Hi, I'd like a desktop glue dispensing robot with two stations in the catalogue. It's for small assembly shops and labs that still glue boards and housings by hand. One operator loads one station while the machine works at the other. Each fixture holds two equal parts, 90 to 135 mm apart, and both get their glue in the same pass. We expect about 600 a year. There's no service visit, so one person with hand tools must get at the electronics while the machine stands on its bench.

The needles need 500 mm of travel across, 300 mm fore and aft at either station and 100 mm up and down, at 500, 500 and 300 mm/s. Each station carries 5 kg and the dispensing head 3 kg. Fixtures are up to 160 x 130 mm, bolt to M4 threads on a 20 mm grid and stand up to 80 mm high with their parts. Shots should land within 0.1 mm of the same place every time. Needles vary in length, so allow 3 mm of height setting either way on each. It uses standard 55 ml syringe barrels (25.4 mm, Luer lock), and nothing may drip between shots.

It stands on a bench under a shelf: 900 wide, 700 deep and 750 mm high at most, hoses and moving parts included. Two people lift it, so keep it under 65 kg. It gets 230 V, of which it may draw 320 W, and shop air at up to 6 bar through a series 20 coupling. Our teach pendant plugs in at the front with a 9-way D-sub. Glue gets spilled and wiped up with solvent, and it mustn't run into the electrics. The stop button has to cut motion and glue, and the head must not drop when power goes.

---

**What the brief loads**

The worst cases are 5 kg at the edge of a fixture, 3 kg at the needles ahead of their guide, and a full-speed run into an end stop. Link masses are estimates until weighed: 1.7 kg for a table with its saddle, 1.9 kg for the Z slide and 3.9 kg for the rest of the X carriage.

**Decisions**

1. **Two tables move; the gantry stands still.** A bridge over fixed tables would move columns and beam (10 kg), carriage (5.8 kg) and payload (3 kg). At 63 N of drive that gives 63 / 18.8 = 3.4 m/s², and the bridge would sweep over the operator's hands. A loaded table is 6.7 kg and gets 63 / 6.7 = 9.4 m/s² before friction. One wide table for both stations would move while it is being loaded. So there are two independent Y axes, 250 apart, under one head with two syringes.

2. **Toothed belts.** At 500 mm/s a screw of 10 mm lead turns at 3,000 rpm, where a stepper has little torque left. A 20-tooth HTD 3M pulley moves 60 mm a turn, so the motor runs at 500 rpm. With 32 microsteps one step is 60 / 6,400 = 0.009 mm.

3. **One drive module for four axes.** Motor, pulley, idler, belt clamp and home switch share one layout, so steady, yoke, belt clamp, keeper and flag are each made 2,400 times a year.
   - X and Y: 1.2 N m / 9.55 mm = 126 N holding. I count on half, 63 N, at speed.
   - Z: 1.9 N m gives 199 N holding and 99 N running. Lifting 4.9 kg at 2.5 m/s² takes 4.9 x 12.3 = 60 N plus friction.
   - Each belt is drawn to 65 N, so the pulley sees 130 N. A bearing in a steady beyond the pulley takes about two thirds of that off the motor.

4. **One 15 mm profile rail per axis, beside the belt.** This fits a bed 90 wide. With 5 kg at the table's edge, the moment is 49 N x 109 mm = 5.3 N m. Over a 15 mm rail and two carriages that is about 180 N a side. All 8.8 kg of carriage and payload at the needles, 172 ahead of the X rail, would give 14.8 N m and about 500 N. Carriages of this size, short ones too, are rated for several kilonewtons. X has 620 between the columns; 500 of travel and two 10 mm buffers leave a saddle of 100. Two standard carriages need 2 x 61.4 = 123, so X takes short ones of the low series. Z takes the same.

5. **Columns outside the base.** Each is a 30 x 100 extrusion on four M8 screws and two dowels. The X drive's full 63 N on one column moves its top about 0.01 mm sideways, with the joints taken as rigid. A full-speed run into an end stop puts 1.7 J into a buffer that gives about 4 mm, so the column sees about 2 x 1.7 / 0.004 = 850 N, or some 33 MPa at its upper screw holes; even tripled at a hole's edge, that stays under the 170 MPa yield of 6063-T6. The beam is a 90 x 90 extrusion with the X motor inside.

6. **A head that sets spacing and height.** A left- and right-handed M6 spindle moves both syringe holders symmetrically on a miniature rail. Lock screws then clamp them to the crossbar, so play in the thread doesn't reach the needles. A bought stage of 8 mm travel sets each needle's height.

7. **Timed air with suck-back.** Regulator, three-way valve and venturi sit in a box on the left column. At rest the valve connects the syringes to the venturi's slight vacuum. One valve serves both syringes, so they always dose together.

8. **A deck that sheds glue.** It is 2 mm polished stainless steel. The Y beds drop through windows and overhang them on a squeezed sponge strip. Their rims stand 13 above the deck, under the covers.

9. **Stop and power loss.** One contact of the stop button drops the Z brake and the relay that feeds drivers and valve; the other tells the controller. The brake holds 2 N m / 9.55 mm = 209 N against 48 N of weight.

**How 600 a year shapes the pieces**

- Long pieces with a shaped or hollow section are 6063 extrusions. The beam's section fills about a quarter of its square, so milling it from solid would waste the rest. Ten dies make 13 pieces, since both columns share one, as do the X and Z covers and the X and Z saddles. Rail seats and joint faces are milled afterwards.
- Side members, cross members, tables and head pieces are milled from 6061 bar and plate.
- Tray, sills, rear panel and air box are laser-cut DC01, powder coated with bare earth points. Flags and belt keepers are zinc plated.
- Console caps and motor lids are laser-cut 5052.
- The spindle is turned from free-cutting steel and its nuts from brass.
- The controller board is our own. Rails, motors, belts, microstep drivers, 24 V supply, chain, stages and air parts are bought.

**Where wires and hoses run**

Y wiring stays in the base. X, Z and valve wiring climbs inside the left column. Z wiring and the 6 mm air hose continue through a chain on the beam, tied at both ends. Controller plugs differ by function group, so a button's lead can't go into a 24 V coil header.

**Building it**

1. Bolt side members to cross members; add sills, feet and deck.
2. Build each Y unit on the bench, lower it through the deck, bolt it from below and add its table.
3. Build the beam with its X drive, dowel it to the left column and push both onto the base; then fit the right column.
4. Fit the chain and the Z bed with its motor, then Z saddle and cover.
5. Run the wires, and plug them in as electrics tray, console, rear panel and air box go on.
6. Fit tool plate, twin bracket and syringes. Run the hoses, then test earth, stop circuit and leaks.

For service, the console and eight hexagon screws come off. The tray drops 13 mm and slides out between the front feet with 3 mm a side. The drivers' tops are then at 41, under the cross members' screw heads at 73.

**Check against the brief**

- Travel 500 x 300 x 100: met with nothing spare. The buffers touch exactly at these ends, so software limits sit right at them. With the needles at mid setting, the tips meet a bare table 2 mm before the lower Z end.
- Speeds 500, 500 and 300 mm/s: to be tested at full load; torque at speed is assumed.
- Payload 5, 5 and 3 kg: to be tested. The drives have the force, but the load rating of the bought height stages is still to be checked.
- Loading during a pass: the idle table stands still, but the running one passes 70 beside it, and the head crosses to its home switch at the left end. What keeps hands clear is still open.
- Part spacing 90 to 135: met, 77 to 150.
- Needle height ±3: met, ±4.
- Fixtures 160 x 130, M4 at 20: met, tables are 180 x 150.
- Height 80: met, the tips rise 98 above the table.
- 55 ml barrels, series 20 air coupling and D-sub pendant: met, with rings of 25.6 for the 25.4 barrels. The regulator sets up to 7 bar; that the barrels stand 6 is to be checked.
- No drips: to be tested with each glue.
- Repeatability 0.1: to be tested.
- Width 900: met, about 785 with the head at its right end, where the cable chain's bend passes the column.
- Depth 700: not shown. The pendant's cable, bent at four diameters, makes it about 645 to the air hose. That leaves about 70 behind the rear panel; whether the mains plug and its cable's bend fit, or need an angled plug, has to be worked out.
- Height 750: met, about 655 over the hoses with the head up.
- Under 65 kg: estimated at 56, to be weighed.
- 320 W: about 7.8 A at 24 V is 190 W before supply losses; to be measured.
- Spills: to be tested.
- Electronics reached on the bench: missed. By the rear the tray would need about 530 mm free behind the machine. Only about 70 of the 700 lie there, and 56 kg is too much for one person to turn, so the tray leaves by the front. But the leads to tray and console are only as long as their paths and can't follow. How much longer they must be, where that length lies in the base, and what carries the tray beyond the bench's edge still have to be worked out.
- Stop and power loss: holding force met. The brake should bite before the relay cuts the drivers; that timing is to be checked on the bought parts. At rest the valve cuts the glue. X and the tables have no brake: how far they run on, and whether the drivers must slow them first, has to be worked out.
- 600 a year: processes chosen for it; not costed.

**Weak spots**

- The steppers run without encoders, so a lost step shows only at the next homing. A slipped rotor lands a tooth on, 60 / 50 = 1.2 mm off, so the controller checks X, Z and the table just served at their home switches after every fixture and flags a bad one, which lengthens the pass.
- Controller leads within one group can still be swapped. That works the wrong function but harms no circuit, and the final test catches it. A buyer's repair has no such test, and a swapped start or Y driver lead can set off the table being loaded, so every lead and its sockets carry matching marks at both ends: printed sleeves on the leads, print on the controller board and labels at the bought parts. The manual calls for that test, on empty tables and with hands clear, after each repair.

**Open points**

Not yet in the model that follows:

- The longer leads to tray and console and the tray's support, which hold up its release.
- A guard or light curtain for the operator's hands, which must also cover a swapped lead and holds up the release too.
- The marks on leads, board and bought parts.

design.py (build123d, millimetres) builds the pieces and their assembly, and ends with product, the parts list, where each made piece names the folder of its shop programs. Its other words: bodies: what moves as one, the first standing still; joins: how the copies of a body hold; joints: a tree, each at 0 in the pose drawn; stops: copies that meet at the end of a range; loops: pins that close a linkage; couples: gears, screws, belts and cables; cables: drawn only; order: each copy with the way it comes from, and how far; show: about six seconds of the product at work; slings: cloth or cord fast to two bodies; in_place: wound, tied or threaded where it sits; carries: the load of its use; yearly: how many are made in a year; spec: the ratings, loads, sizes and flows of such a product; drives: what moves each axis; tools: tool points with their payload. Part 1 of 5:

FILE: design.py
"""Dual-station desktop glue dispensing robot: a fixed gantry with X and Z, two Y tables and two syringes."""

import cmath
import functools
import math

from build123d import *


# ---- Screws and holes (ISO 273 medium, ISO 4762, ISO 7380, ISO 10642)
PITCH = {3: 0.5, 4: 0.7, 5: 0.8, 6: 1, 8: 1.25}
TAP_DRILL = {3: 2.5, 4: 3.3, 5: 4.2, 6: 5, 8: 6.8}
CLEARANCE = {3: 3.4, 4: 4.5, 5: 5.5, 6: 6.6, 8: 9}
COUNTERBORE = {3: (6.5, 3.5), 4: (8, 4.5), 5: (9, 5.5), 6: (11, 7)}  # diameter, depth
CAP_HEAD = {3: 5.5, 4: 7, 5: 8.5, 6: 10, 8: 13}
KEY = {3: 2.5, 4: 3, 5: 4, 6: 5, 8: 6}
PRESS, SLIP, BEARING_FIT = -0.02, 0.02, -0.01  # a reamed hole against its pin; a bored seat against its bearing
DOWEL_SLOT = 1  # the second dowel of a pair lies in a slot that is so much longer than wide
CLINCH = {3: (4.2, 6.3, 1.5), 4: (5.4, 7.9, 2)}  # self-clinching nuts and standoffs: hole, body, height
LEAD_IN = 0.3
SEAM, GAP = 0.2, 0.4  # between covers; where an extruded face must not touch
ALLOWANCE = 1  # stock on a bar or an extrusion where a face is milled
GASKET_W, GASKET_T, GASKET_GAP = 3, 1.5, 1  # sponge strip, squeezed by a third

# ---- Base
BASE_W = 620
BASE_Z, DECK_Z = 20, 125  # underside and deck, over the bench
BASE_REAR = 550
DECK_FRONT = 50
DECK_T, DECK_BEND, DECK_LIP, DECK_LIP_L = 2, 2, 20, 560  # the lip at the rear ties the deck's three strips together
SKIRT_PLAY = 0.5  # each skirt clears side member and column, until its screws draw it in
DECK_W = BASE_W - 2 * SKIRT_PLAY
SKIRT_SCREWS = [(y, 28) for y in (65, 240, 415)]  # flush
TRAY_T, TRAY_BEND, TRAY_LIP, TRAY_LIP_L = 2, 2, 16, 400
TRAY_W, TRAY_FRONT, TRAY_REAR, TRAY_DROP = 540, 20, 547, 13  # let down to the bench, it slides out between the front feet
TRAY_LOW, TRAY_Z = BASE_Z - TRAY_T, BASE_Z
SILL_X = 255, 306.5  # the tray hangs under two sills
PANEL_T, PANEL_R = 2, 3
SIDE_BAR, SIDE_R, SIDE_EDGE, SIDE_FRONT = 25, 1, 1.5, 20  # side members
PAD_T, PAD_Y, PAD_TOP, PAD_ROOM = DECK_T + 2 * SKIRT_PLAY, (427, 523), 113, 1  # each column bears on a pad that stands through the skirt
SIDE_X, SIDE_T = BASE_W / 2 - PAD_T, SIDE_BAR - ALLOWANCE - PAD_T  # outer face and thickness beside the pad
LEDGE_W, LEDGE_Y, LEDGE_R = 2, (85, 435), 8  # all cross members rest on one milled ledge
SIDE_Z = BASE_Z + TRAY_T, DECK_Z - DECK_T
SIDE_REAR = BASE_REAR - PANEL_T
SIDE_NOTCH = 57, 100, 5  # room for the console's slope: y, z, radius
CROSS_T, CROSS_H, CROSS_Y = 30, 45, (110, 260, 410)  # cross members
CROSS_L = 2 * (SIDE_X - SIDE_T + LEDGE_W)
CROSS_SCREW_Z = 90, 113
FOOT_D, FOOT_TIP, FOOT_STUD = 40, 33.6, 23
FEET = [(x, y) for x in (-293, 293) for y in (40, 528)]
SILL_SCREWS, TRAY_SCREWS = ([(x, y) for x in (-reach, reach) for y in (85, 220, 350, 485)] for reach in (296, 263))
PANEL_SCREWS = [(x, z) for x in (-296, 296) for z in (60, 110)]
BASE_WIRE_WAY = 475, 72, 22  # into the left column: y, z, diameter

# ---- Console
CONSOLE_WALL, CAP_T = 3, 3
CONSOLE_L = BASE_W - 2 * CAP_T
FASCIA_TOP, NOSE, NOSE_R, SLOPE = 56, (-24, 87), 6, 30
BROW_Y = NOSE[0] + (DECK_Z - NOSE[1]) / math.tan(math.radians(SLOPE))  # where the slope meets the deck
CONSOLE_PORTS = (14.5, 23.5), (-14, 86), (43, 119.5)  # screws in its ends: y, z
CONSOLE_BOSS_Y = CONSOLE_PORTS[1][0] + 4  # the back of the boss in the nose
CAP_SCREWS = (36, 60), (36, 90)  # into the side members: y, z
CONTROLS_UP = 40  # along the slope from the nose
BUTTON_X, STOP_X, CONTROL_HOLE = (-127, 127, 171, 270), 213, 16.2
ROCKER_AT, ROCKER_CUT = (-244, 38), (28.7, 22)
PENDANT_AT, PENDANT_CUT, PENDANT_PITCH = (236, 36), (19.5, 11.5), 25  # D-sub 9

# ---- The belt module that all four axes share. Its frame: x from the motor toward the idler, y across, z up from the rail's seat
WEB_BACK, WEB_TOP, SEAT_W = -7, 1, 15.1
BED_W, BED_WALL = 90, 4
RAIL_Y, BELT_Y, SWITCH_Y = -19, 12, 32
RAIL_W, RAIL_H, RAIL_PITCH, RAIL_SINK = 15, 15, 60, 5.3  # size 15 profile rail
BLOCK_W, BLOCK_TOP, BLOCK_GAP, BLOCK_HOLES = 34, 28, 4.3, 26
LOW_RAIL_H, LOW_BLOCK_TOP = 12.5, 24  # size 15 of the low series, which has short carriages
SADDLE_T = 8
SADDLE_TOP = BLOCK_TOP + SADDLE_T
MOTOR_S, MOTOR_HOLES, MOTOR_PILOT, MOTOR_FLANGE, MOTOR_REAR = 56.4, 47.14, 38.1, 5, 14  # NEMA 23
MOTOR_L, MOTOR_TORQUE, Z_MOTOR_L, Z_MOTOR_TORQUE = 56, 1.2, 76, 1.9
SHAFT_D, SHAFT_L, SHAFT_FLAT = 8, 21, 7.5
BRAKE_D, BRAKE_L, BRAKE_FLANGE, BRAKE_SOCKET_R = 46, 29, (56, 5), 15
BELT_PITCH, BELT_W, BELT_Z = 3, 15, 14  # HTD 3M
BELT_BACK, BELT_LAND, BELT_TIP = 0.85, 0.38, 1.55  # from the pitch line
PULLEY_TEETH, PULLEY_FACE, PULLEY_RIM, PULLEY_HUB = 20, 17, (23, 1), (16, 7)
PITCH_R = PULLEY_TEETH * BELT_PITCH / math.tau
PULLEY_Z = BELT_Z - PULLEY_FACE / 2 - PULLEY_RIM[1] - PULLEY_HUB[1]
JOURNAL_L, BEARING_D, BEARING_W, BEARING_FLANGE = 12, 12, 3.5, (13.6, 0.8)  # a pin in the pulley's free end runs in an MF128 bearing
STEADY_TOP, STEADY_EYE, STEADY_W, STEADY_LEG, STEADY_SCREWS = 27.5, 18, 23, (-27.5, -14), [(-23, -7), (-23, 7)]
STEADY_ARM = STEADY_TOP - BEARING_W + BEARING_FLANGE[1]  # its underside
IDLER_L, IDLER_HUB, PIN_D = 20, 7.6, 5  # over the hub
PIN_PRESS = -0.04  # the yoke's reamed hole against the idler's h8 pin
YOKE_W, YOKE_H, YOKE_CHEEK, YOKE_THROAT, YOKE_BACK = 18, 26, 3, 13, 20
YOKE_FOOT, YOKE_SCREW, YOKE_SLOT, YOKE_PLAY, JACK_Z = 25, (8, 18), 4, 0.2, 7
CLAMP_TEETH, CLAMP_BACK, CLAMP_LOW, CLAMP_PAD, CLAMP_GROOVE = 11, 7, 5, 22.6, (2, 1.3)
CLAMP_L = CLAMP_TEETH * BELT_PITCH
CLAMP_LAND, CLAMP_FACE = (round(BELT_Y + PITCH_R + v, 2) for v in (-BELT_LAND, BELT_BACK))
CLAMP_SCREWS, KEEPER_SCREWS, KEEPER_T = [(-5.5, 13.5), (5.5, 13.5)], [(-12, 25), (12, 25)], 2
FLAG_X, FLAG_T, FLAG_LOW, FLAG_FOOT, FLAG_SCREWS = (21, 37), 1, 8.5, 22, [(25, 25.5), (33, 25.5)]
SWITCH_HOLES, SWITCH_EAR, SWITCH_LEAD, SWITCH_WAY = 18, 3, (3.5, -3.75, 8.5), 8.5
BUFFER_D, BUFFER_L, BUFFER_STUD, BUFFER_POST = 10, 10, 6, 35  # it stops the loaded X carriage from full speed, 1.7 J with the motor's push, in 4 mm
END_T = 10  # end plates and end blocks

# ---- Y axes
Y_X, Y_FRONT, Y_L, Y_TRAVEL = (-125, 125), 58, 480, 300
Y_MID, Y_SEAT_Z, Y_BED_L = Y_FRONT + Y_L / 2, 113, Y_L - 2 * END_T
Y_WINDOW = 0.5  # the deck's play round each Y unit
Y_MOTOR, Y_SPAN, Y_RAIL_L, Y_SWITCH = -200, 406.5, 440, -127
Y_SADDLE_L, Y_BLOCKS, Y_SWITCH_WAY = 140, (-38, 38), (-152, 36)
Y_DECK = DECK_Z - Y_SEAT_Z
Y_SHOULDER, Y_SUNK_L = Y_DECK + GASKET_GAP, Y_L - 2 * GASKET_W  # bed and end plates overhang the window all round
Y_LIP, Y_WAIST, Y_PORT, Y_FLANGE = (39, 47), 25, (43, 21), 3  # the bed's rim
Y_COVER_W, Y_COVER_TOP, Y_COVER_T, Y_COVER_BOSS, Y_END_W = 112, 40, 2, 7, 96
Y_COVER_PORT = Y_COVER_W / 2 - Y_COVER_BOSS / 2, Y_COVER_TOP - Y_COVER_BOSS / 2
Y_NECK, Y_WING, Y_RISER, Y_RISER_TOP = (48, 53), (18, 24), (61, 73), 44
Y_BED_SCREW = 33
TABLE_W, TABLE_D, TABLE_T, TABLE_R, TABLE_EDGE = 180, 150, 9, 10, 0.8
TABLE_GRID, TABLE_PITCH = (9, 7), 20
TABLE_SCREWS = [(x, y) for x in (-40, 40) for y in (-67.5, 67.5)]
TABLE_TAPS = [(math.copysign(32.5, x), y) for x, y in TABLE_SCREWS]
TABLE_Y = 183, 261

# ---- Gantry
COLUMN_W, COLUMN_D, COLUMN_Y, COLUMN_TOP, COLUMN_R = 30, 100, 425, 461, 2
COLUMN_INNER, COLUMN_OUTER, COLUMN_END = 8, 4, 7  # walls
COLUMN_BOLTS, COLUMN_DOWELS = ([(y, z) for y in places for z in (40, 105)] for places in ((445, 505), (475,)))
COLUMN_CAP, COLUMN_PLUG, COLUMN_CAP_SCREW = (32, 5), (25, 4), 9  # depth and height; start and thickness
BEAM_Z, X_SEAT_Y, X_TRAVEL = COLUMN_TOP - BED_W / 2, 460, 500
BEAM_BACK = X_SEAT_Y - COLUMN_Y - COLUMN_D
BEAM_LIP, BEAM_BOSS = 25, 10
BEAM_SCREWS, BEAM_DOWELS = [(39.5, 20), (-39.5, -12), (-39.5, -51)], [(27, -3), (-30, -3)]
BEAM_WIRE_WAY, CHAIN_WIRE_WAY = (-28, -32, 18), (-228, -43, 22)
BEAM_VENTS, BEAM_VENT_D = [(-108, -40), (285, -28)], 11
X_MOTOR, X_SPAN, X_RAIL_L, X_SWITCH = -281, 568.5, 600, -227
X_CLAMP = BELT_PITCH  # off the saddle's middle, which leaves 6 to pulley and idler when a buffer touches
X_SADDLE_L, X_BLOCKS, X_SWITCH_WAY = 100, (-26, 26), (-205, 28)
MOTOR_WINDOW = -238, -18  # in the beam's back
MOTOR_LID, MOTOR_LID_SCREWS, LID_T = (-309, -224, -31, 44), [(-300, -25), (-265, -25), (-231, -25), (-231, 35)], 1.5
COVER_W, COVER_Z, COVER_R, COVER_SCREW = 72, (37, 47), 8, 21
COVER_T, COVER_LEG = 3, 6
X_COVER_L, COVER_BLOCK_L = 676, 12
SADDLE_W, RISER_T, RISER_TOP = 100, 11, 49
RISER_Y = (SADDLE_W - RISER_T) / 2
HEAD_X = -224

# ---- Z axis
Z_BOTTOM, Z_L, Z_TRAVEL, Z_WALL = 278, 288, 100, 27
Z_MID, Z_SEAT_Y = Z_BOTTOM + Z_L / 2, X_SEAT_Y - RISER_TOP + WEB_BACK
Z_MOTOR, Z_SPAN, Z_RAIL_L, Z_SWITCH = -106, 214.5, 260, -9.5
Z_SADDLE_L, Z_BLOCKS = 113, (-36, 36)  # the needles reach the tables 2 before the buffer touches
Z_BED_SCREW, Z_SWITCH_WAY, Z_END_SCREW = 33, (-54, 36), 14
Z_END_SEAT, Z_END_PLAY = (16, 83, 6), 0.1  # milled between the walls: length, width, radius
HOUSING_H, HOUSING_L, HOUSING_WALL, HOUSING_BOSS = 76, 130, 3, 8
HOUSING_SCREWS = [(x, y) for x in (-34, 34) for y in (-31, 31)]
HOUSING_INLET, HOUSING_OUTLET = (36, 20), (118, 8.5)  # sizes; behind the bed and diameter

# ---- Head: x from its middle, y and z as in the machine
PLATE_W, PLATE_T, PLATE_Z = 100, 8, (302, 492)
PLATE_Y = Z_SEAT_Y - RISER_TOP - PLATE_T
PLATE_SCREWS = {5: (479.5, 437.5), 4: (458.5, 416.5)}  # size: heights
PLATE_TAPS = {4: [(s * x, z) for s in (-1, 1) for x, z in ((32.5, 394), (30, 384), (32.5, 366), (30, 347))] + [(x, z) for x in (-19, RISER_Y) for z in (467, 445.5, 424)],
              3: [(-19, 488), (RISER_Y, 488), (-33, 477.5), (-21, 477.5)]}
BAR_L, BAR_T, BAR_Z = 180, 10, (302, 336)
BAR_Y = PLATE_Y - BAR_T
BAR_SCREWS = [(x, z) for x in (-23.5, 23.5) for z in (319, 328.5)]
BAR_SLOT, BAR_SLOT_W, BAR_SLOT_Z = (39, 74.5), 5, 323
MINI_L, MINI_Z, MINI_PITCH, MINI_H, MINI_TOP, MINI_HOLES = 179, 308.5, 20, 6.5, 10, (10, 15)  # size 9 miniature rail
SPINDLE_D, SPINDLE_JOURNAL, SPINDLE_LEAD, SPINDLE_Z = 6, 4.5, 1, 340
SPINDLE_THREAD, SPINDLE_PLAY, SPINDLE_RUN = 45, 0.2, 0.06  # each thread starts here; end float; play in the bearers
SPINDLE_SHOULDER, SPINDLE_SLOT = (BAR_L - SPINDLE_PLAY) / 2, (1, 2)  # a screwdriver turns it
NUT_D, NUT_L, NUT_FLANGE, NUT_PLAY = 9, 6.5, (11, 1.5), 0.05  # room for retaining compound
LOCK_NOTCH = 33, 11, 4  # room in the tool plate for the lock screws' heads: start, width, radius
BEARER_T, BEARER_SCREWS, BEARER_TAP_Z = 5, (308, 330), 329
SPINDLE_END = BAR_L / 2 + BEARER_T
HOLDER_X, HOLDER_W, HOLDER_T, HOLDER_Z, HOLDER_SINK = 72, 26, 12, (280, 347), 4.5
HOLDER_Y = BAR_Y - MINI_TOP - HOLDER_T
SPINDLE_Y = HOLDER_Y + HOLDER_T / 2
STAGE_T, STAGE_Z, STAGE_TRAVEL = 18, (279, 331), 8
STAGE_SCREWS, BACK_SCREWS = [(-8, 288), (8, 288)], [(x, z) for x in (-8, 8) for z in (292, 312)]
BACK_T, BACK_KNEE = 5, 282
BACK_Y = HOLDER_Y - STAGE_T - BACK_T
RING_D, RING_BORE, RING_Z, RING_SCREW = 34, 25.6, (324, 332), 12.5
CUP_D, CUP_BORE, CUP_Z, CUP_SCREW = 18, 11.2, (259, 268), 4.5
CUP_HOLE, CUP_MOUTH, CUP_FUNNEL = 8.5, 14, 30  # the Luer collar stands on the floor round this hole; lead-in and its angle
NYLON_TIP = 1.5, 0.75  # of the screws that steady the syringe
NEEDLE_Y = 276
BARREL_D, BARREL_BORE, BARREL_Z, LUER_D, LUER_Z = 25.4, 22.6, (283, 434), 11, (261, 275)  # 55 ml barrel, Luer lock
ADAPTER_W, BARB_Z, NEEDLE_Z = 49, 461, (245, 251)
TEE_AT, TEE_RUN, TEE_BRANCH, TEE_ARM = (-240, 300, 606), (1, 0, 2), (-2, 5, 1), 15

# ---- Cable chain
CHAIN_Y, CHAIN_W, CHAIN_H, CHAIN_INSIDE = 505, 40, 22, (30, 15)
CHAIN_PITCH, CHAIN_TURN, CHAIN_CHEEK, CHAIN_PIN = 20, 36, 9.5, 5
CHAIN_X, CHAIN_LOWER, CHAIN_LINKS = -178, 14, 31  # first pin, links that lie on the beam, links in all
CHAIN_SCREWS, CHAIN_EAR = [(-20, -8), (-20, 8)], 25
TIE_X, TIE_BAND, BUNDLE_Y, BUNDLE_Z, COMB_T = -12, (2.5, 1), (0, 14.5), (-3.75, 4.5), 2  # a tie binds the wires to a comb in each end

# ---- Air box: x from the column's outer face
BOX_W, BOX_Z, BOX_T = 72, (267, 459), 1.5
BOX_D, BOX_TAB, BOX_TAB_X = 80, 15, (-64, -12)
BOX_SCREWS = [(y, z) for y in (440, 495) for z in (280, 443)]
BOX_LID_SCREWS = [(x, z) for x in (-56, -20) for z in (BOX_Z[0] + 9.5, BOX_Z[1] - 9.5)]
BOX_WIRE_WAY = 480, 425, SWITCH_WAY
GAUGE_Z, SUCK_BACK_Z, REGULATOR_Z = 411, 363.5, 316.5
GAUGE_D, SUCK_BACK_D, REGULATOR_D, PORT_D, OUTLET_D = 40, 12, 28, 9.73, 12  # their threads; the ports are G1/8
SILENCER_AT, AIR_INLET_AT, AIR_OUTLET_AT = (-43, 465), (-22, 465), (-16, 478)
VALVE_AT, VALVE_T, VALVE_HOLES = (484, 372), 18.5, 16
BRANCH_AF, BRANCH_NOSE, BRANCH_NUT, BONDED_SEAL = 17, (14, 3.5), 3, (15.88, 10.37, 2)  # the inlet is a bulkhead fitting, with a G1/8 bonded seal on its nose

# ---- Electrics on the tray and the rear panel
SUPPLY_AT, SUPPLY_SIZE, SUPPLY_HOLES = (-115, 185), (215, 115, 30), (150, 50)
DRIVER_X, DRIVER_Y, DRIVER_SIZE, DRIVER_HOLES = (-190, -65, 60, 185), 345, (118, 75, 34), 110  # X, Z, Y1, Y2
FILTER_AT, FILTER_HOLES = (-190, 80), 60
RELAY_AT, RELAY_HOLES = (40, 150), 46
TERMINALS_AT, TERMINAL_HOLES, TERMINAL_PITCH, TERMINAL_POLES = (40, 225), 76, 10, 6
EARTH_AT, INLET_EARTH, PANEL_EARTH, SIDE_EARTH, CONSOLE_EARTH = (-235, 470), (-170, 72), (-195, 72), (535, 85), (-250, 85)
WASHER_T, LUG_T, LUG_L, NUT_H = 0.8, 0.8, 16, 3.2  # the parts of an M4 earth point
BOARD_AT, BOARD_SIZE, BOARD_HOLES, BOARD_POST = (170, 185), (160, 100, 1.6), (150, 90), 10
BOARD_PLUGS = {"supply": (-70, 28), "drive supply": (-70, 10), "fan": (-70, -10), "relay": (-70, -28), "valve": (71, 26), "brake": (71, 8), "pendant": (71, -16),
               **{f"{axis} driver": (-54 + 17 * k, 42) for k, axis in enumerate(("X", "Z", "Y1", "Y2"))},
               **{f"{axis} home": (15 + 14 * k, 42) for k, axis in enumerate(("X", "Z", "Y1", "Y2"))},
               **{name: (-44 + 22 * k, -42) for k, name in enumerate(("start left", "reset", "purge", "stop", "start right"))}}
PH_PLUGS, PH_PITCH, PH_H = ("fan", "start left", "reset", "purge", "stop", "start right"), 2, 6  # JST PH, whose leads fit none of the XH headers
TRAY_VENTS = (0, 65), (40, 4), 14, 12  # middle, slot, pitch, count
INLET_AT, INLET_CUT = (-240, 72), (27.5, 32)  # IEC 60320 C14
FAN_AT, FAN_S, FAN_T, FAN_HOLES, FAN_BORE, FAN_HUB, FAN_FLANGE = (0, 72), 60, 25, 50, 57, 31, 4
VENT_W, VENT_PITCH = 4, 7

# ---- Bought units
BUTTON_HEAD = {3: (5.7, 1.65, 2), 4: (7.6, 2.2, 2.5), 5: (9.5, 2.75, 3)}  # ISO 7380: diameter, height, key
BLOCKS = {False: (61.4, 39.4, BLOCK_TOP, RAIL_H), True: (40.1, 23.1, LOW_BLOCK_TOP, LOW_RAIL_H)}  # standard and short: length, steel body, top, rail
BLOCK_THREAD, RAIL_WAIST = 5, 11
MINI_W, MINI_WAIST, MINI_SINK, MINI_BLOCK = 9, 7.4, 3.5, (28.9, 20, 2)  # carriage: length, width, gap under it
PUSH_HEAD, PUSH_BUTTON, PUSH_DEPTH, PUSH_TRAVEL = (18, 2), 12, 33, 2.5
STOP_HEAD, STOP_COLLAR, STOP_RISE, STOP_DEPTH, STOP_TRAVEL, STOP_TABS = (27, 10), (19, 5), 22, 34, 3, (8.8, 13.3)
ROCKER_RIM, ROCKER_DEPTH, ROCKER_TAB, ROCKER_TILT = (31, 25, 2.2), 17, 9, 8
ROCKER_TABS = [(x, y) for x in (0, 10) for y in (-5.5, 5.5)]
INLET_PINS, INLET_DEPTH = [(-7, 3), (7, 3), (0, 7)], 32  # live, neutral, earth
HOOD, HOOD_NECK, JACK_H = (32, 15, 30), (12, 8), 5  # the pendant's plug
SUPPLY_STEP, SUPPLY_POLES, SUPPLY_PITCH, SUPPLY_SCREW_Z = 17, 9, 9.5, 18
FILTER_SIZE, RELAY_SIZE, TERMINAL_SIZE, TAB = (50, 44, 28), (34, 28, 28), (62, 22, 16), (6.3, 0.8, 8)
FILTER_EARTH = 0, FILTER_SIZE[1] / 2 + TAB[2], FILTER_SIZE[2] - 4  # the tip of its earth tab
DRIVER_PLUG = 36, 10, 14
GAUGE_BEZEL, GAUGE_DIAL, GAUGE_DEPTH, GAUGE_SWEEP, GAUGE_TICKS = (42, 5), 36, (22, 37), 270, 21
REGULATOR_BODY, REGULATOR_NUT, REGULATOR_KNOB = (36, 26), (36, 8), (27, 26)
SUCK_BACK_BODY, SUCK_BACK_KNOB = (22, 14, 23.5), (13, 8, 20)
STEM_D, STEM_L = 6, 7  # under the knobs
VALVE_BODY, VALVE_COIL, VENTURI = (26, 26), (25, 22), (14, 30)
SILENCER_SIZE, COUPLER_L, BRANCH_H, OUTLET_ENDS, FITTING_AF = (12, 28), 32, 22, (-13, 13), 14
COUPLER_Z = [z - BRANCH_NOSE[1] - BONDED_SEAL[2] for z in (-4, 0, 8)]  # its hexagon, shoulder and thread
FLANGE, FLANGE_T, PISTON_Z, PISTON_H, PLUG_L, SEAL = (44, 28), 2, 396, 12, 10, (19.2, 2)  # the barrel's flange; the seal's groove and cord
THUMB_Z, THUMB_REACH, THUMB_HEAD = (290, 311), 14, (7, 4)
MOTOR_PLUG, TWIN_PLUG, SWITCH_PLUG = (12.3, 4.1, 4, 4), (7.3, 4.1, 4, 4), (5.5, 2.8, 2, 2)  # XH 4, XH 2, and a 1.25 pitch plug that passes the bushes: width, thickness, sunk, proud

# ---- Wires and hoses
MOTOR_CABLE, SIGNAL_CABLE, WIRE, THIN_WIRE, HOSE, TUBE = 5, 3, 2.5, 1.5, 6, 4
HOSE_BORE, HOSE_GRIP = 4, 8
HOSE_SWEEPS = (60, 55), (28, 190)  # how far each hose keeps the line of the tee and of the barb
CABLE_BEND, LANE_Z, PLUG_H = 3.2, 68, 7  # radius in diameters; the wires cross the base at this height

# ---- Work
BEAD_HEIGHT = 2  # the tips over the table: a 1.6 board and the dispensing gap

UP, DOWN, LEFT, RIGHT, FRONT, REAR = (0, 0, 1), (0, 0, -1), (-1, 0, 0), (1, 0, 0), (0, -1, 0), (0, 1, 0)
SIDES = -1, 1
STANDS, HANGS = (Align.CENTER, Align.CENTER, Align.MIN), (Align.CENTER, Align.CENTER, Align.MAX)


# ---------------------------------------------------------------- Features
def facing(way, points):
    """Places on a face that looks this way."""
    return [Location(Plane(point, z_dir=way)) for point in points]


def grid(width, depth, x=0, y=0):
    return [(x + a * width / 2, y + b * depth / 2) for a in SIDES for b in SIDES]


def row(length, pitch):
    count = int((length - 12) // pitch) + 1
    return [(k - (count - 1) / 2) * pitch for k in range(count)]


def patch(x0, x1, y0, y1, radius=0, mode=Mode.ADD):
    """A rectangle of the open sketch, by its edges."""
    with Locations(((x0 + x1) / 2, (y0 + y1) / 2)):
        if radius:
            RectangleRounded(abs(x1 - x0), abs(y1 - y0), radius, mode=mode)
        else:
            Rectangle(abs(x1 - x0), abs(y1 - y0), mode=mode)


def outline(*points, mode=Mode.ADD):
    """A polygon of the open sketch, whichever way it runs."""
    area = sum(a[0] * b[1] - a[1] * b[0] for a, b in zip(points, points[1:] + points[:1]))
    Polygon(*(points if area > 0 else points[::-1]), align=None, mode=mode)


def both_sides(*points):
    return *points, *((-x, y) for x, y in points[::-1])


def near(sketch, *points):
    return [min(sketch.vertices(), key=lambda v: math.dist((v.X, v.Y), point)) for point in points]


def round_boss(d, z0, z1, at=((0, 0),), mode=Mode.ADD):
    with Locations(*[(x, y, (z0 + z1) / 2) for x, y in at]):
        Cylinder(d / 2, abs(z1 - z0), mode=mode)


def plain_holes(d, places, depth):
    with Locations(*places):
        Cylinder(d / 2, depth, align=HANGS, mode=Mode.SUBTRACT)


def chamfered_holes(d, places, depth, mouth=None):
    mouth = mouth or d + 2 * LEAD_IN
    plain_holes(d, places, depth)
    with Locations(*places):
        Cone(d / 2, mouth / 2, (mouth - d) / 2, align=HANGS, mode=Mode.SUBTRACT)


def clear_holes(size, places, depth):
    plain_holes(CLEARANCE[size], places, depth)


def counterbored_holes(size, places, depth):
    clear_holes(size, places, depth)
    plain_holes(COUNTERBORE[size][0], places, COUNTERBORE[size][1])


def countersunk_holes(size, places, depth):
    chamfered_holes(CLEARANCE[size], places, depth, 2.24 * size)


def tapped_holes(size, places, depth):
    plain_holes(size, places, depth)


def blind_tapped_holes(size, places, depth):
    plain_holes(size, places, depth)
    plain_holes(TAP_DRILL[size], places, depth + 2 * PITCH[size])


def dowel_holes(d, places, depth):
    chamfered_holes(d, places, depth)
    plain_holes(round(d - 0.2, 1), places, depth + 0.5)


def dowel_seats(d, places, depth):
    """A reamed hole locates, and a slot in line with it clocks."""
    hole, slot = places
    chamfered_holes(d, [hole], depth)
    with BuildSketch(Plane(slot.position, slot.position - hole.position, slot.z_axis.direction)) as shape:
        SlotCenterToCenter(DOWEL_SLOT, d)
    extrude(shape.sketch, amount=-depth, mode=Mode.SUBTRACT)


def angle_section(corner, legs, t, radius):
    """A bent strip in section: its outer corner, and how far each leg runs from there."""
    (x, y), (a, b) = corner, legs
    u, v = math.copysign(t, a), math.copysign(t, b)
    with BuildSketch() as section:
        outline((x, y), (x + a, y), (x + a, y + v), (x + u, y + v), (x + u, y + b), (x, y + b))
        fillet(near(section, (x + u, y + v)), radius)
        fillet(near(section, (x, y)), radius + t)
    return section.sketch


# ---------------------------------------------------------------- Where the modules and the screws lie
Y_FRAMES = [Location(Plane((x, Y_MID, Y_SEAT_Z), FRONT, UP)) for x in Y_X]
X_FRAME = Location(Plane((0, X_SEAT_Y, BEAM_Z), RIGHT, FRONT))
Z_FRAME = Location(Plane((HEAD_X, Z_SEAT_Y, Z_MID), DOWN, FRONT))
AXES, FRAMES = ("Y1", "Y2", "X", "Z"), [*Y_FRAMES, X_FRAME, Z_FRAME]
Z_SADDLE_Z = PLATE_Z[1] - Z_SADDLE_L / 2
SADDLE_AT = [Y_MID - TABLE_Y[0], Y_MID - TABLE_Y[1], HEAD_X, Z_MID - Z_SADDLE_Z]
MOTOR_AT, SPANS = [Y_MOTOR, Y_MOTOR, X_MOTOR, Z_MOTOR], [Y_SPAN, Y_SPAN, X_SPAN, Z_SPAN]
SWITCH_AT, SADDLE_LS = [Y_SWITCH, Y_SWITCH, X_SWITCH, Z_SWITCH], [Y_SADDLE_L, Y_SADDLE_L, X_SADDLE_L, Z_SADDLE_L]
PHASES = [(saddle - motor) % BELT_PITCH for saddle, motor in zip(SADDLE_AT, MOTOR_AT)]  # the belt's teeth lie in the clamp's grooves
SADDLES = [frame * Pos(x, 0, 0) for frame, x in zip(FRAMES, SADDLE_AT)]
CLAMPS = [saddle * Pos(X_CLAMP * (axis == "X"), 0, 0) for axis, saddle in zip(AXES, SADDLES)]
SHORT = False, False, True, True  # X and Z run on the low series
MOTORS = [frame * Pos(x, BELT_Y, WEB_BACK) for frame, x in zip(FRAMES, MOTOR_AT)]
CASES = [motor * Rot(0, 0, turn) for motor, turn in zip(MOTORS, (90, 90, 90, 0))]
ROTORS = [motor * Rot(0, 0, -math.degrees(phase / PITCH_R)) for motor, phase in zip(MOTORS, PHASES)]
PULLEYS = [rotor * Pos(0, 0, PULLEY_Z - WEB_BACK) for rotor in ROTORS]
YOKES = [frame * Pos(x + span, BELT_Y, WEB_TOP) for frame, x, span in zip(FRAMES, MOTOR_AT, SPANS)]
IDLERS = [yoke * Location((0, 0, YOKE_CHEEK), (0, 0, math.degrees((span - phase) % BELT_PITCH / PITCH_R))) for yoke, span, phase in zip(YOKES, SPANS, PHASES)]
STEADIES = [frame * Pos(x, BELT_Y, 0) for frame, x in zip(FRAMES, MOTOR_AT)]
MOTOR_SOCKET, Z_MOTOR_SOCKET = (Location(Plane((0, -MOTOR_S / 2, MOTOR_REAR / 2 - length), RIGHT, FRONT)) for length in (MOTOR_L, Z_MOTOR_L))
BRAKE_SOCKET = Location(Plane((-BRAKE_SOCKET_R, 0, -Z_MOTOR_L - BRAKE_L), REAR, DOWN))
SWITCH_SOCKET = Location(Plane(SWITCH_LEAD, UP, RIGHT))
SWITCHES = [frame * Pos(x, SWITCH_Y, WEB_TOP) * Rot(0, 0, turn) for frame, x, turn in zip(FRAMES, SWITCH_AT, (180, 180, 0, 180))]
HOUSING = Z_FRAME * Pos(Z_MOTOR, 0, WEB_BACK)
HEAD = Pos(HEAD_X, 0, 0)
HOLDERS = [Pos(HEAD_X + side * HOLDER_X, 0, 0) for side in SIDES]
SYRINGES = [holder * Pos(0, NEEDLE_Y, 0) for holder in HOLDERS]
BOX_X = -BASE_W / 2 - COLUMN_W
BOX = Pos(BOX_X, 0, 0)
SLOPE_FACE = Location(Plane((0, *NOSE), RIGHT, (0, -math.sin(math.radians(SLOPE)), math.cos(math.radians(SLOPE)))))
BUTTONS, STOP = [SLOPE_FACE * Pos(x, CONTROLS_UP, 0) for x in BUTTON_X], SLOPE_FACE * Pos(STOP_X, CONTROLS_UP, 0)
ROCKER, PENDANT = (Location(Plane((x, 0, z), RIGHT, FRONT)) for x, z in (ROCKER_AT, PENDANT_AT))
INLET = Location(Plane((INLET_AT[0], BASE_REAR, INLET_AT[1]), LEFT, REAR))
FAN = Location(Plane((FAN_AT[0], SIDE_REAR, FAN_AT[1]), UP, FRONT))
GAUGE, SUCK_BACK, REGULATOR = (Location(Plane((-BOX_W / 2, COLUMN_Y, z), RIGHT, FRONT)) for z in (GAUGE_Z, SUCK_BACK_Z, REGULATOR_Z))
VALVE = Location(Plane((-BOX_T, *VALVE_AT), UP, LEFT))
VALVE_SOCKET = Location(Plane((VALVE_BODY[0] / 2 + VALVE_COIL[0], BOX_WIRE_WAY[0] - VALVE_AT[0], VALVE_T / 2), REAR, RIGHT))
SILENCER, AIR_INLET, AIR_OUTLET = Pos(*SILENCER_AT, BOX_Z[0]), Pos(*AIR_INLET_AT, BOX_Z[0]), Pos(*AIR_OUTLET_AT, BOX_Z[1])
TEE = Location(Plane(TEE_AT, TEE_BRANCH, TEE_RUN))
SUPPLY = Location((*SUPPLY_AT, TRAY_Z), (0, 0, 180))
DRIVERS = [Pos(x, DRIVER_Y, TRAY_Z) for x in DRIVER_X]
FILTER, RELAY, TERMINALS = (Pos(*at, TRAY_Z) for at in (FILTER_AT, RELAY_AT, TERMINALS_AT))
BOARD = Pos(*BOARD_AT, TRAY_LOW + BOARD_POST)
EAR_T = 3  # the feet of drivers, filter, relay and terminals
DRIVER_SCREWS = [(x + side * DRIVER_HOLES / 2, DRIVER_Y) for x in DRIVER_X for side in SIDES]
UNIT_SCREWS = [(x + side * pitch / 2, y) for (x, y), pitch in ((FILTER_AT, FILTER_HOLES), (RELAY_AT, RELAY_HOLES), (TERMINALS_AT, TERMINAL_HOLES)) for side in SIDES]
Z_BED_SCREWS = grid(2 * RISER_Y, 2 * Z_BED_SCREW, Z_MID - BEAM_Z)
Z_BED_DOWELS = [(Z_MID - BEAM_Z + side * RISER_Y, 0) for side in SIDES]
Z_DOWN = Z_SADDLE_Z - Z_SADDLE_L / 2 - BUFFER_L - Z_BOTTOM - END_T  # travel left under the head


def on_beam(y, z):
    """A point of the beam's section, as y and z of the machine."""
    return X_SEAT_Y - z, BEAM_Z + y


def rail_screws(length):
    return [(x, RAIL_Y) for x in row(length, RAIL_PITCH)]


def block_screws(blocks, short=False):
    return [(x + dx, RAIL_Y + side * BLOCK_HOLES / 2) for x in blocks for dx in ((0,) if short else (-BLOCK_HOLES / 2, BLOCK_HOLES / 2)) for side in SIDES]


def on_top(points, z):
    return facing(UP, [(x, y, z) for x, y in points])


def underneath(points, z):
    return facing(DOWN, [(x, y, z) for x, y in points])


def on_end(side, points, x):
    return facing((side, 0, 0), [(x, y, z) for y, z in points])


def in_front(points, y):
    return facing(FRONT, [(x, y, z) for x, z in points])


def behind(points, y):
    return facing(REAR, [(x, y, z) for x, z in points])


def buffer_seats(length, short):
    return [seat for side in SIDES for seat in on_end(side, [(RAIL_Y, BLOCKS[short][2] + SADDLE_T / 2)], side * length / 2)]


def chain_angles(shift):
    """The turn at each pin of the chain, once the head has moved so far to the right. Bend and upper run reach from the lower run to the head like two arms."""
    bent = round(180 / CHAIN_TURN)
    first = CHAIN_LOWER + math.floor(shift / (2 * CHAIN_PITCH))
    chord, upper = CHAIN_PITCH / math.sin(math.radians(CHAIN_TURN / 2)), (CHAIN_LINKS - first - bent) * CHAIN_PITCH
    start = cmath.rect(chord, math.radians(90 + CHAIN_TURN / 2)) - (CHAIN_LINKS - CHAIN_LOWER - bent) * CHAIN_PITCH
    reach = start + shift - (first - CHAIN_LOWER) * CHAIN_PITCH
    lean = cmath.phase(reach) - math.acos((chord**2 + abs(reach) ** 2 - upper**2) / (2 * chord * abs(reach)))
    leaving = math.degrees(lean) - 90 + CHAIN_TURN / 2
    entering = math.degrees(cmath.phase(reach - cmath.rect(chord, lean))) % 360 - 180 + CHAIN_TURN - leaving
    turns = [0] * first + [leaving, *[CHAIN_TURN] * (bent - 1), entering]
    return [round(turn, 4) + 0.0 for turn in turns + [0] * (CHAIN_LINKS - len(turns))]


def chain_links():
    places = [Pos(CHAIN_X, CHAIN_Y, COLUMN_TOP + CHAIN_H / 2)]
    for turn in chain_angles(0)[1:] + [0]:
        places.append(places[-1] * Pos(CHAIN_PITCH, 0, 0) * Rot(0, -turn, 0))
    return places


*LINKS, LAST_PIN = chain_links()
CHAIN_TOP = round(LAST_PIN.position.Z, 2)
CHAIN_END = Pos(HEAD_X + BED_W / 2, CHAIN_Y, CHAIN_TOP)
CHAIN_REACH = LAST_PIN.position.X - CHAIN_END.position.X
HOUSING_Y, HOUSING_Z = Z_SEAT_Y - WEB_BACK, Z_MID - Z_MOTOR
MINI_RAIL = HEAD * Location(Plane((0, BAR_Y, MINI_Z), RIGHT, FRONT))
SPINDLE = HEAD * Location(Plane((0, SPINDLE_Y, SPINDLE_Z), REAR, RIGHT))
STAGES = [holder * Pos(0, BACK_Y + BACK_T, 0) for holder in HOLDERS]
CHAIN_START = LINKS[0]
TIES = [end * Pos(pin + TIE_X, sum(BUNDLE_Y) / 2, up * (sum(BUNDLE_Z) - COMB_T) / 2) for end, pin, up in ((CHAIN_START, 0, 1), (CHAIN_END, CHAIN_REACH, -1))]
NUTS = [holder * on_end(side, [(SPINDLE_Y, SPINDLE_Z)], side * HOLDER_W / 2)[0] for holder, side in zip(HOLDERS, SIDES)]
BUSHES = [*(frame * underneath([Y_SWITCH_WAY], WEB_BACK)[0] for frame in Y_FRAMES), X_FRAME * Pos(*X_SWITCH_WAY, WEB_TOP), Z_FRAME * underneath([Z_SWITCH_WAY], WEB_BACK)[0],
          BOX * on_end(-1, [BOX_WIRE_WAY[:2]], -BOX_T)[0], HOUSING * in_front([(HOUSING_Z - CHAIN_TOP, -HOUSING_OUTLET[0])], -BED_W / 2)[0]]
EARTHS = {"tray": Location((*EARTH_AT, TRAY_Z), (0, 0, 90)), **{point: Location(Plane((x, SIDE_REAR, z), UP, FRONT)) for point, (x, z) in (("inlet", INLET_EARTH), ("panel", PANEL_EARTH))},
          "side": Location(Plane((SIDE_T - SIDE_X, *SIDE_EARTH), UP, RIGHT)), "console": Location(Plane((CONSOLE_EARTH[0], CONSOLE_BOSS_Y, CONSOLE_EARTH[1]), LEFT, REAR))}
LUG_TURNS = {"tray": (0, 180, 90), "inlet": (0,), "panel": (180, 90), "side": (0, 135), "console": (0,)}  # a stud takes toothed washer, nut, lugs and a lock nut; the console's screw a washer and a lug
LUGS = {(point, k): EARTHS[point] * Location((0, 0, WASHER_T + NUT_H * (point != "console") + LUG_T * k), (0, 0, turn)) for point, turns in LUG_TURNS.items() for k, turn in enumerate(turns)}
BUFFERS = [saddle * seat * Pos(0, 0, BUFFER_POST if (axis, side) == ("Z", -1) else 0) for axis, saddle, length, short in zip(AXES, SADDLES, SADDLE_LS, SHORT)
           for side, seat in zip(SIDES, buffer_seats(length, short))]


# ---------------------------------------------------------------- Base
def side_member(side):
    """Origin on the outer face; the bar lies inboard of it."""
    low, high = SIDE_Z
    own = lambda points: [(x - side * SIDE_X, v) for x, v in points if x * side > 0]
    with BuildPart() as member:
        with BuildSketch(Plane.XZ.offset(-SIDE_FRONT)):
            patch(-side * SIDE_T, side * (PAD_T + ALLOWANCE), low, high, SIDE_R)
            outline((0, low), (0, high - SIDE_EDGE), (-side * SIDE_EDGE, high), (side * SIDE_BAR, high), (side * SIDE_BAR, low), mode=Mode.SUBTRACT)
        extrude(amount=SIDE_FRONT - SIDE_REAR)
        with BuildSketch(Plane.YZ):
            patch(*PAD_Y, low, PAD_TOP)
        extrude(amount=side * PAD_T)
        with BuildSketch(Plane.YZ):
            patch(0, SIDE_NOTCH[0], SIDE_NOTCH[1], 2 * high, SIDE_NOTCH[2])
        extrude(amount=SIDE_T, both=True, mode=Mode.SUBTRACT)
        with BuildSketch(Plane.YZ.offset(-side * SIDE_T)):
            patch(*LEDGE_Y, high - CROSS_H, 2 * high, LEDGE_R)
        extrude(amount=side * LEDGE_W, mode=Mode.SUBTRACT)
        counterbored_holes(6, on_end(side, [(y, z) for y in CROSS_Y for z in CROSS_SCREW_Z], 0), SIDE_T)
        tapped_holes(8, on_end(side, COLUMN_BOLTS, side * PAD_T), SIDE_BAR)
        dowel_holes(6 + PRESS, on_end(side, COLUMN_DOWELS, side * PAD_T), 12)
        blind_tapped_holes(4, on_end(side, CAP_SCREWS, 0), 11)
        blind_tapped_holes(3, on_end(side, SKIRT_SCREWS, 0), 7)
        blind_tapped_holes(8, underneath(own(FEET), low), FOOT_STUD + 1)
        blind_tapped_holes(4, underneath(own(SILL_SCREWS), low), 10)
        blind_tapped_holes(4, behind(own(PANEL_SCREWS), SIDE_REAR), 10)
        if side < 0:
            chamfered_holes(BASE_WIRE_WAY[2], on_end(side, [BASE_WIRE_WAY[:2]], side * PAD_T), SIDE_BAR)
            with BuildSketch(Plane.YZ):  # the earth stud clamps the skirt's rear tab on this land
                patch(PAD_Y[1], SIDE_REAR, low, PAD_TOP)
            extrude(amount=side * SKIRT_PLAY)
            clear_holes(4, on_end(side, [SIDE_EARTH], side * SKIRT_PLAY), SIDE_BAR)
    return member.part


def make_left_side_member():
    return side_member(-1)


def make_right_side_member():
    return side_member(1)


def make_cross_member():
    top, seat = SIDE_Z[1], Y_SEAT_Z + WEB_BACK
    with BuildPart() as member:
        with BuildSketch(Plane.XZ):
            patch(-CROSS_L / 2, CROSS_L / 2, top - CROSS_H, top)
            for x in Y_X:  # seats of the Y beds
                patch(x - BED_W / 2 - SEAM, x + BED_W / 2 + SEAM, seat, top, mode=Mode.SUBTRACT)
        extrude(amount=CROSS_T / 2, both=True)
        clear_holes(5, on_top([(x + side * Y_BED_SCREW, 0) for x in Y_X for side in SIDES], seat), CROSS_H)
        for side in SIDES:
            blind_tapped_holes(6, on_end(side, [(0, z) for z in CROSS_SCREW_Z], side * CROSS_L / 2), 15)
    return member.part


def make_deck():
    root = DECK_T + DECK_BEND
    with BuildPart() as deck:
        with BuildSketch(Plane.XY.offset(DECK_Z - DECK_T)):
            patch(root - DECK_W / 2, DECK_W / 2 - root, DECK_FRONT + SEAM, BASE_REAR)
            with Locations(*[(x, Y_MID) for x in Y_X]):  # the Y units sink through these windows
                Rectangle(BED_W + 2 * Y_WINDOW, Y_SUNK_L + 2 * Y_WINDOW, mode=Mode.SUBTRACT)
            patch(-DECK_LIP_L / 2 - DECK_T, DECK_LIP_L / 2 + DECK_T, BASE_REAR - root - DECK_T, BASE_REAR, mode=Mode.SUBTRACT)  # the lip starts here, with a relief at each end
        extrude(amount=DECK_T)
        with BuildSketch(Plane.XZ.offset(-DECK_FRONT - SEAM)):
            for side in SIDES:
                add(angle_section((side * DECK_W / 2, DECK_Z), (-side * 2 * root, BASE_Z - DECK_Z), DECK_T, DECK_BEND))
        extrude(amount=DECK_FRONT + SEAM - BASE_REAR)
        with BuildSketch(Plane.YZ):
            add(angle_section((BASE_REAR, DECK_Z), (-2 * root, -DECK_LIP), DECK_T, DECK_BEND))
        extrude(amount=DECK_LIP_L / 2, both=True)
        with BuildSketch(Plane.YZ):  # round the columns' pads
            patch(PAD_Y[0] - PAD_ROOM, PAD_Y[1] + PAD_ROOM, 0, PAD_TOP + PAD_ROOM, PAD_ROOM)
        extrude(amount=BASE_W / 2, both=True, mode=Mode.SUBTRACT)
        for side in SIDES:
            countersunk_holes(3, on_end(side, SKIRT_SCREWS, side * DECK_W / 2), DECK_T)
        clear_holes(4, on_end(-1, [SIDE_EARTH], -DECK_W / 2), DECK_T)
    return deck.part


def console_outside():
    with BuildSketch() as shape:
        outline((0, BASE_Z), (DECK_FRONT, BASE_Z), (DECK_FRONT, DECK_Z), (BROW_Y, DECK_Z), NOSE, (0, FASCIA_TOP))
        fillet(near(shape, NOSE, (BROW_Y, DECK_Z)), NOSE_R)
        fillet(near(shape, (0, BASE_Z)), 2)
    return shape.sketch


def console_section():
    (foot_y, foot_z), _, (brow_y, brow_z) = CONSOLE_PORTS
    wall, rise = CONSOLE_WALL, math.tan(math.radians(SLOPE))
    lean = (NOSE[1] - FASCIA_TOP) / -NOSE[0]
    under_slope = lambda y: (y, NOSE[1] + (y - NOSE[0]) * rise - wall * math.hypot(1, rise))
    over_chin = lambda y: (y, FASCIA_TOP - y * lean + wall * math.hypot(1, lean))
    with BuildSketch() as section:  # the hollow and its three screw bosses
        add(console_outside())
        outline((foot_y + 4.5, BASE_Z), (foot_y + 4.5, foot_z + 3.5), (foot_y - 4.5, foot_z + 3.5), (foot_y - 4.5, BASE_Z + wall), (wall, BASE_Z + wall), over_chin(wall), over_chin(CONSOLE_BOSS_Y),
                under_slope(CONSOLE_BOSS_Y), under_slope(brow_y - 4), (brow_y - 4, brow_z - 4), (brow_y + 4, brow_z - 4), (brow_y + 4, SIDE_Z[1] - wall), (DECK_FRONT, SIDE_Z[1] - wall), (DECK_FRONT, BASE_Z), mode=Mode.SUBTRACT)
        patch(DECK_FRONT, SIDE_NOTCH[0] - 1, SIDE_Z[1] - wall, SIDE_Z[1] - GASKET_GAP)  # ledge for the gasket under the deck
    return section.sketch

def make_console():
    with BuildPart() as console:
        with BuildSketch(Plane.YZ):
            add(console_section())
        extrude(amount=CONSOLE_L / 2, both=True)
        plain_holes(CONTROL_HOLE, [*BUTTONS, STOP], CONSOLE_WALL)
        with BuildSketch(Plane.XZ):
            with Locations(ROCKER_AT):
                Rectangle(*ROCKER_CUT)
                with GridLocations(ROCKER_CUT[0] - 1, ROCKER_CUT[1] - 1, 2, 2):
                    Circle(1.25)  # corner reliefs under the rim
            with Locations(PENDANT_AT):
                RectangleRounded(*PENDANT_CUT, 2)
        extrude(amount=-CONSOLE_WALL, mode=Mode.SUBTRACT)
        tapped_holes(3, [PENDANT * Pos(side * PENDANT_PITCH / 2, 0, 0) for side in SIDES], CONSOLE_WALL)
        blind_tapped_holes(4, [EARTHS["console"]], 7.5)
        for side in SIDES:
            blind_tapped_holes(3, on_end(side, CONSOLE_PORTS, side * CONSOLE_L / 2), 8)
    return console.part


def console_cap(side):
    with BuildPart() as cap:
        with BuildSketch(Plane.YZ):
            add(console_outside())
        extrude(amount=-side * CAP_T)
        countersunk_holes(3, on_end(side, CONSOLE_PORTS[1:], 0), CAP_T)
        clear_holes(3, on_end(side, CONSOLE_PORTS[:1], 0), CAP_T)
        countersunk_holes(4, on_end(side, CAP_SCREWS, 0), CAP_T)
    return cap.part


def make_left_console_cap():
    return console_cap(-1)


def make_right_console_cap():
    return console_cap(1)


def make_floor_sill():
    """Drawn for the right side; the left one is turned over."""
    own = lambda points: on_top([(x, y) for x, y in points if x > 0], TRAY_T / 2)
    with BuildPart() as sill:
        with BuildSketch():
            patch(*SILL_X, TRAY_FRONT, TRAY_REAR, 3)
        extrude(amount=TRAY_T / 2, both=True)
        clear_holes(8, own(FEET), TRAY_T)
        clear_holes(4, own(SILL_SCREWS), TRAY_T)
        plain_holes(CLINCH[4][0], own(TRAY_SCREWS), TRAY_T)
    return sill.part


def make_floor_tray():
    middle, slot, pitch, count = TRAY_VENTS
    root = TRAY_T + TRAY_BEND
    with BuildPart() as tray:
        with BuildSketch(Plane.XY.offset(TRAY_LOW)):
            patch(-TRAY_W / 2, TRAY_W / 2, TRAY_FRONT, TRAY_REAR, 3)
            for y, way in ((TRAY_FRONT, 1), (TRAY_REAR, -1)):  # the lips start here, with a relief at each end
                patch(-TRAY_LIP_L / 2 - TRAY_T, TRAY_LIP_L / 2 + TRAY_T, y, y + way * (root + TRAY_T), mode=Mode.SUBTRACT)
            with Locations(middle), GridLocations(pitch, 0, count, 1):
                SlotOverall(*slot, rotation=90, mode=Mode.SUBTRACT)
        extrude(amount=TRAY_T)
        with BuildSketch(Plane.YZ):
            for y, way in ((TRAY_FRONT, 1), (TRAY_REAR, -1)):
                add(angle_section((y, TRAY_LOW), (way * 2 * root, TRAY_LIP), TRAY_T, TRAY_BEND))
        extrude(amount=TRAY_LIP_L / 2, both=True)
        clear_holes(4, on_top(TRAY_SCREWS + grid(*SUPPLY_HOLES, *SUPPLY_AT) + [EARTH_AT], TRAY_Z), TRAY_T)
        plain_holes(CLINCH[4][0], on_top(DRIVER_SCREWS + UNIT_SCREWS, TRAY_Z), TRAY_T)
        plain_holes(CLINCH[3][0], on_top(grid(*BOARD_HOLES, *BOARD_AT), TRAY_Z), TRAY_T)
    return tray.part


def make_rear_panel():
    with BuildPart() as panel:
        with BuildSketch(Plane.XZ):
            patch(-SIDE_X, SIDE_X, BASE_Z, SIDE_Z[1], PANEL_R)
            patch(-(DECK_LIP_L + DECK_T) / 2, (DECK_LIP_L + DECK_T) / 2, DECK_Z - DECK_LIP - GAP, DECK_Z, GAP, Mode.SUBTRACT)
            with Locations(INLET_AT):
                RectangleRounded(*INLET_CUT, 1, mode=Mode.SUBTRACT)
            for k in range(-3, 4):  # the fan's guard
                with Locations((FAN_AT[0] + k * VENT_PITCH, FAN_AT[1])):
                    SlotOverall(round(2 * math.sqrt((FAN_BORE / 2) ** 2 - (k * VENT_PITCH) ** 2) - 2), VENT_W, rotation=90, mode=Mode.SUBTRACT)
        extrude(amount=PANEL_T)
        clear_holes(4, behind(PANEL_SCREWS + grid(FAN_HOLES, FAN_HOLES, *FAN_AT) + [INLET_EARTH, PANEL_EARTH], 0), PANEL_T)
    return panel.part


# ---------------------------------------------------------------- Pieces that every axis has
def web_features(length, rail, motor, span, switch):
    """Rail seat, motor seat and the holes for steady, yoke and home switch, in the web of the open bed"""
    web = WEB_TOP - WEB_BACK
    with Locations((0, RAIL_Y, 0)):
        Box(length, SEAT_W, WEB_TOP, align=STANDS, mode=Mode.SUBTRACT)
    tapped_holes(4, on_top(rail_screws(rail) + grid(MOTOR_HOLES, MOTOR_HOLES, motor, BELT_Y) + [(motor + span + YOKE_SCREW[0], BELT_Y + YOKE_SCREW[1])], WEB_TOP), web)
    tapped_holes(3, on_top([(switch + side * SWITCH_HOLES / 2, SWITCH_Y) for side in SIDES] + [(motor + x, BELT_Y + y) for x, y in STEADY_SCREWS], WEB_TOP), web)
    chamfered_holes(MOTOR_PILOT + 0.1, underneath([(motor, BELT_Y)], WEB_BACK), web)


def saddle_features(length, blocks, short=False, clamp=0):
    """Holes for blocks, belt clamp, flag and buffers in the open saddle"""
    counterbored_holes(4, on_top(block_screws(blocks, short) + [(clamp + x, y) for x, y in CLAMP_SCREWS], SADDLE_TOP), SADDLE_TOP - LOW_BLOCK_TOP)
    tapped_holes(3, on_top(FLAG_SCREWS, SADDLE_TOP), SADDLE_T)
    blind_tapped_holes(3, buffer_seats(length, short), BUFFER_STUD + 1)


def make_pulley_steady():
    """It takes two thirds of the belt's pull off the motor, and finds its place on the journal before its screws are tightened"""
    (back, front), half, eye = STEADY_LEG, STEADY_W / 2, STEADY_EYE / 2
    with BuildPart() as steady:
        with BuildSketch(Plane.XY.offset(WEB_TOP)) as shape:
            patch(back, eye, -half, half)
            fillet(shape.vertices().group_by(Axis.X)[-1], eye)
            fillet(shape.vertices().group_by(Axis.X)[0], 2)
        extrude(amount=STEADY_TOP - WEB_TOP)
        with BuildSketch(Plane.XZ):
            patch(front, eye, WEB_TOP, STEADY_ARM)
        extrude(amount=half, both=True, mode=Mode.SUBTRACT)
        chamfered_holes(BEARING_D + BEARING_FIT, underneath([(0, 0)], STEADY_ARM), BEARING_W)
        counterbored_holes(3, on_top(STEADY_SCREWS, STEADY_TOP), STEADY_TOP)
    return steady.part


def make_idler_yoke():
    half = YOKE_W / 2
    with BuildPart() as yoke:
        with BuildSketch():
            Circle(half)
            patch(0, YOKE_BACK, -half, half)
        extrude(amount=YOKE_H)
        with BuildSketch() as foot:
            outline((-half, 0), (YOKE_BACK, 0), (YOKE_BACK, YOKE_FOOT), (0, YOKE_FOOT), (-half, YOKE_FOOT - half))
            fillet(near(foot, (0, YOKE_FOOT), (YOKE_BACK, YOKE_FOOT), (-half, YOKE_FOOT - half)), 2)
            with Locations(YOKE_SCREW):
                SlotCenterToCenter(YOKE_SLOT, CLEARANCE[4], mode=Mode.SUBTRACT)
        extrude(amount=YOKE_CHEEK)
        with BuildSketch(Plane.XZ):
            patch(-YOKE_W, YOKE_THROAT, YOKE_CHEEK, YOKE_H - YOKE_CHEEK + YOKE_PLAY)
        extrude(amount=YOKE_W, both=True, mode=Mode.SUBTRACT)
        plain_holes(PIN_D + PIN_PRESS, on_top([(0, 0)], YOKE_CHEEK), YOKE_CHEEK)
        chamfered_holes(PIN_D + SLIP, on_top([(0, 0)], YOKE_H), YOKE_CHEEK)  # the h8 pin slides through this cheek and the idler, and is tight in the foot alone
        tapped_holes(4, on_end(1, [(0, JACK_Z - WEB_TOP)], YOKE_BACK), YOKE_BACK - YOKE_THROAT)
    return yoke.part


def make_belt_clamp():
    with BuildPart() as clamp:
        with BuildSketch(Plane.YZ):
            patch(CLAMP_BACK, CLAMP_LAND, CLAMP_LOW, BLOCK_TOP)
            patch(CLAMP_BACK, CLAMP_FACE, CLAMP_PAD, BLOCK_TOP)
        extrude(amount=CLAMP_L / 2, both=True)
        with BuildSketch(Plane.XZ.offset(-CLAMP_LAND)):  # grooves for the teeth of HTD 3M
            with Locations((0, (BELT_Z + BELT_W / 2) / 2)), GridLocations(BELT_PITCH, 0, CLAMP_TEETH, 1):
                SlotCenterToCenter(BELT_Z + BELT_W / 2, CLAMP_GROOVE[0], rotation=90)
        extrude(amount=CLAMP_GROOVE[1], mode=Mode.SUBTRACT)
        blind_tapped_holes(4, on_top(CLAMP_SCREWS, BLOCK_TOP), 8)
        blind_tapped_holes(3, behind(KEEPER_SCREWS, CLAMP_FACE), 7.5)
    return clamp.part


def make_belt_keeper():
    with BuildPart() as keeper:
        with BuildSketch(Plane.XZ.offset(-CLAMP_FACE)):
            patch(-CLAMP_L / 2, CLAMP_L / 2, CLAMP_LOW, BLOCK_TOP, 1)
        extrude(amount=-KEEPER_T)
        clear_holes(3, behind(KEEPER_SCREWS, CLAMP_FACE + KEEPER_T), KEEPER_T)
    return keeper.part


def make_home_flag():
    edge = SWITCH_Y + FLAG_T / 2
    with BuildPart() as flag:
        with BuildSketch(Plane.YZ.offset(FLAG_X[0])):
            add(angle_section((edge, BLOCK_TOP), (FLAG_FOOT - edge, FLAG_LOW - BLOCK_TOP), FLAG_T, FLAG_T))
        extrude(amount=FLAG_X[1] - FLAG_X[0])
        clear_holes(3, on_top(FLAG_SCREWS, BLOCK_TOP), FLAG_T)
    return flag.part


# ---------------------------------------------------------------- Y axes
def y_bed_section():
    half = BED_W / 2
    with BuildSketch() as section:
        outline(*both_sides((half, WEB_BACK), (half, Y_SHOULDER), (Y_END_W / 2, Y_SHOULDER), (Y_END_W / 2, Y_SHOULDER + Y_FLANGE), (Y_LIP[1], Y_SHOULDER + Y_FLANGE),
                            (Y_LIP[1], Y_WAIST), (Y_LIP[0], Y_WAIST), (Y_LIP[0], Y_DECK + 4), (half - BED_WALL, Y_DECK + 2), (half - BED_WALL, WEB_TOP)))
        fillet(near(section, *both_sides((Y_LIP[1], Y_WAIST), (half, WEB_BACK))), 1)
    return section.sketch


def make_y_bed():
    with BuildPart() as bed:
        with BuildSketch(Plane.YZ):
            add(y_bed_section())
        extrude(amount=Y_BED_L / 2, both=True)
        web_features(Y_BED_L, Y_RAIL_L, Y_MOTOR, Y_SPAN, Y_SWITCH)
        chamfered_holes(SWITCH_WAY, underneath([Y_SWITCH_WAY], WEB_BACK), WEB_TOP - WEB_BACK)
        tapped_holes(5, on_top([(Y_MID - y, side * Y_BED_SCREW) for y in CROSS_Y for side in SIDES], WEB_TOP), WEB_TOP - WEB_BACK)
        for side in SIDES:
            blind_tapped_holes(4, on_end(side, both_sides(Y_PORT), side * Y_BED_L / 2), 12)
    return bed.part
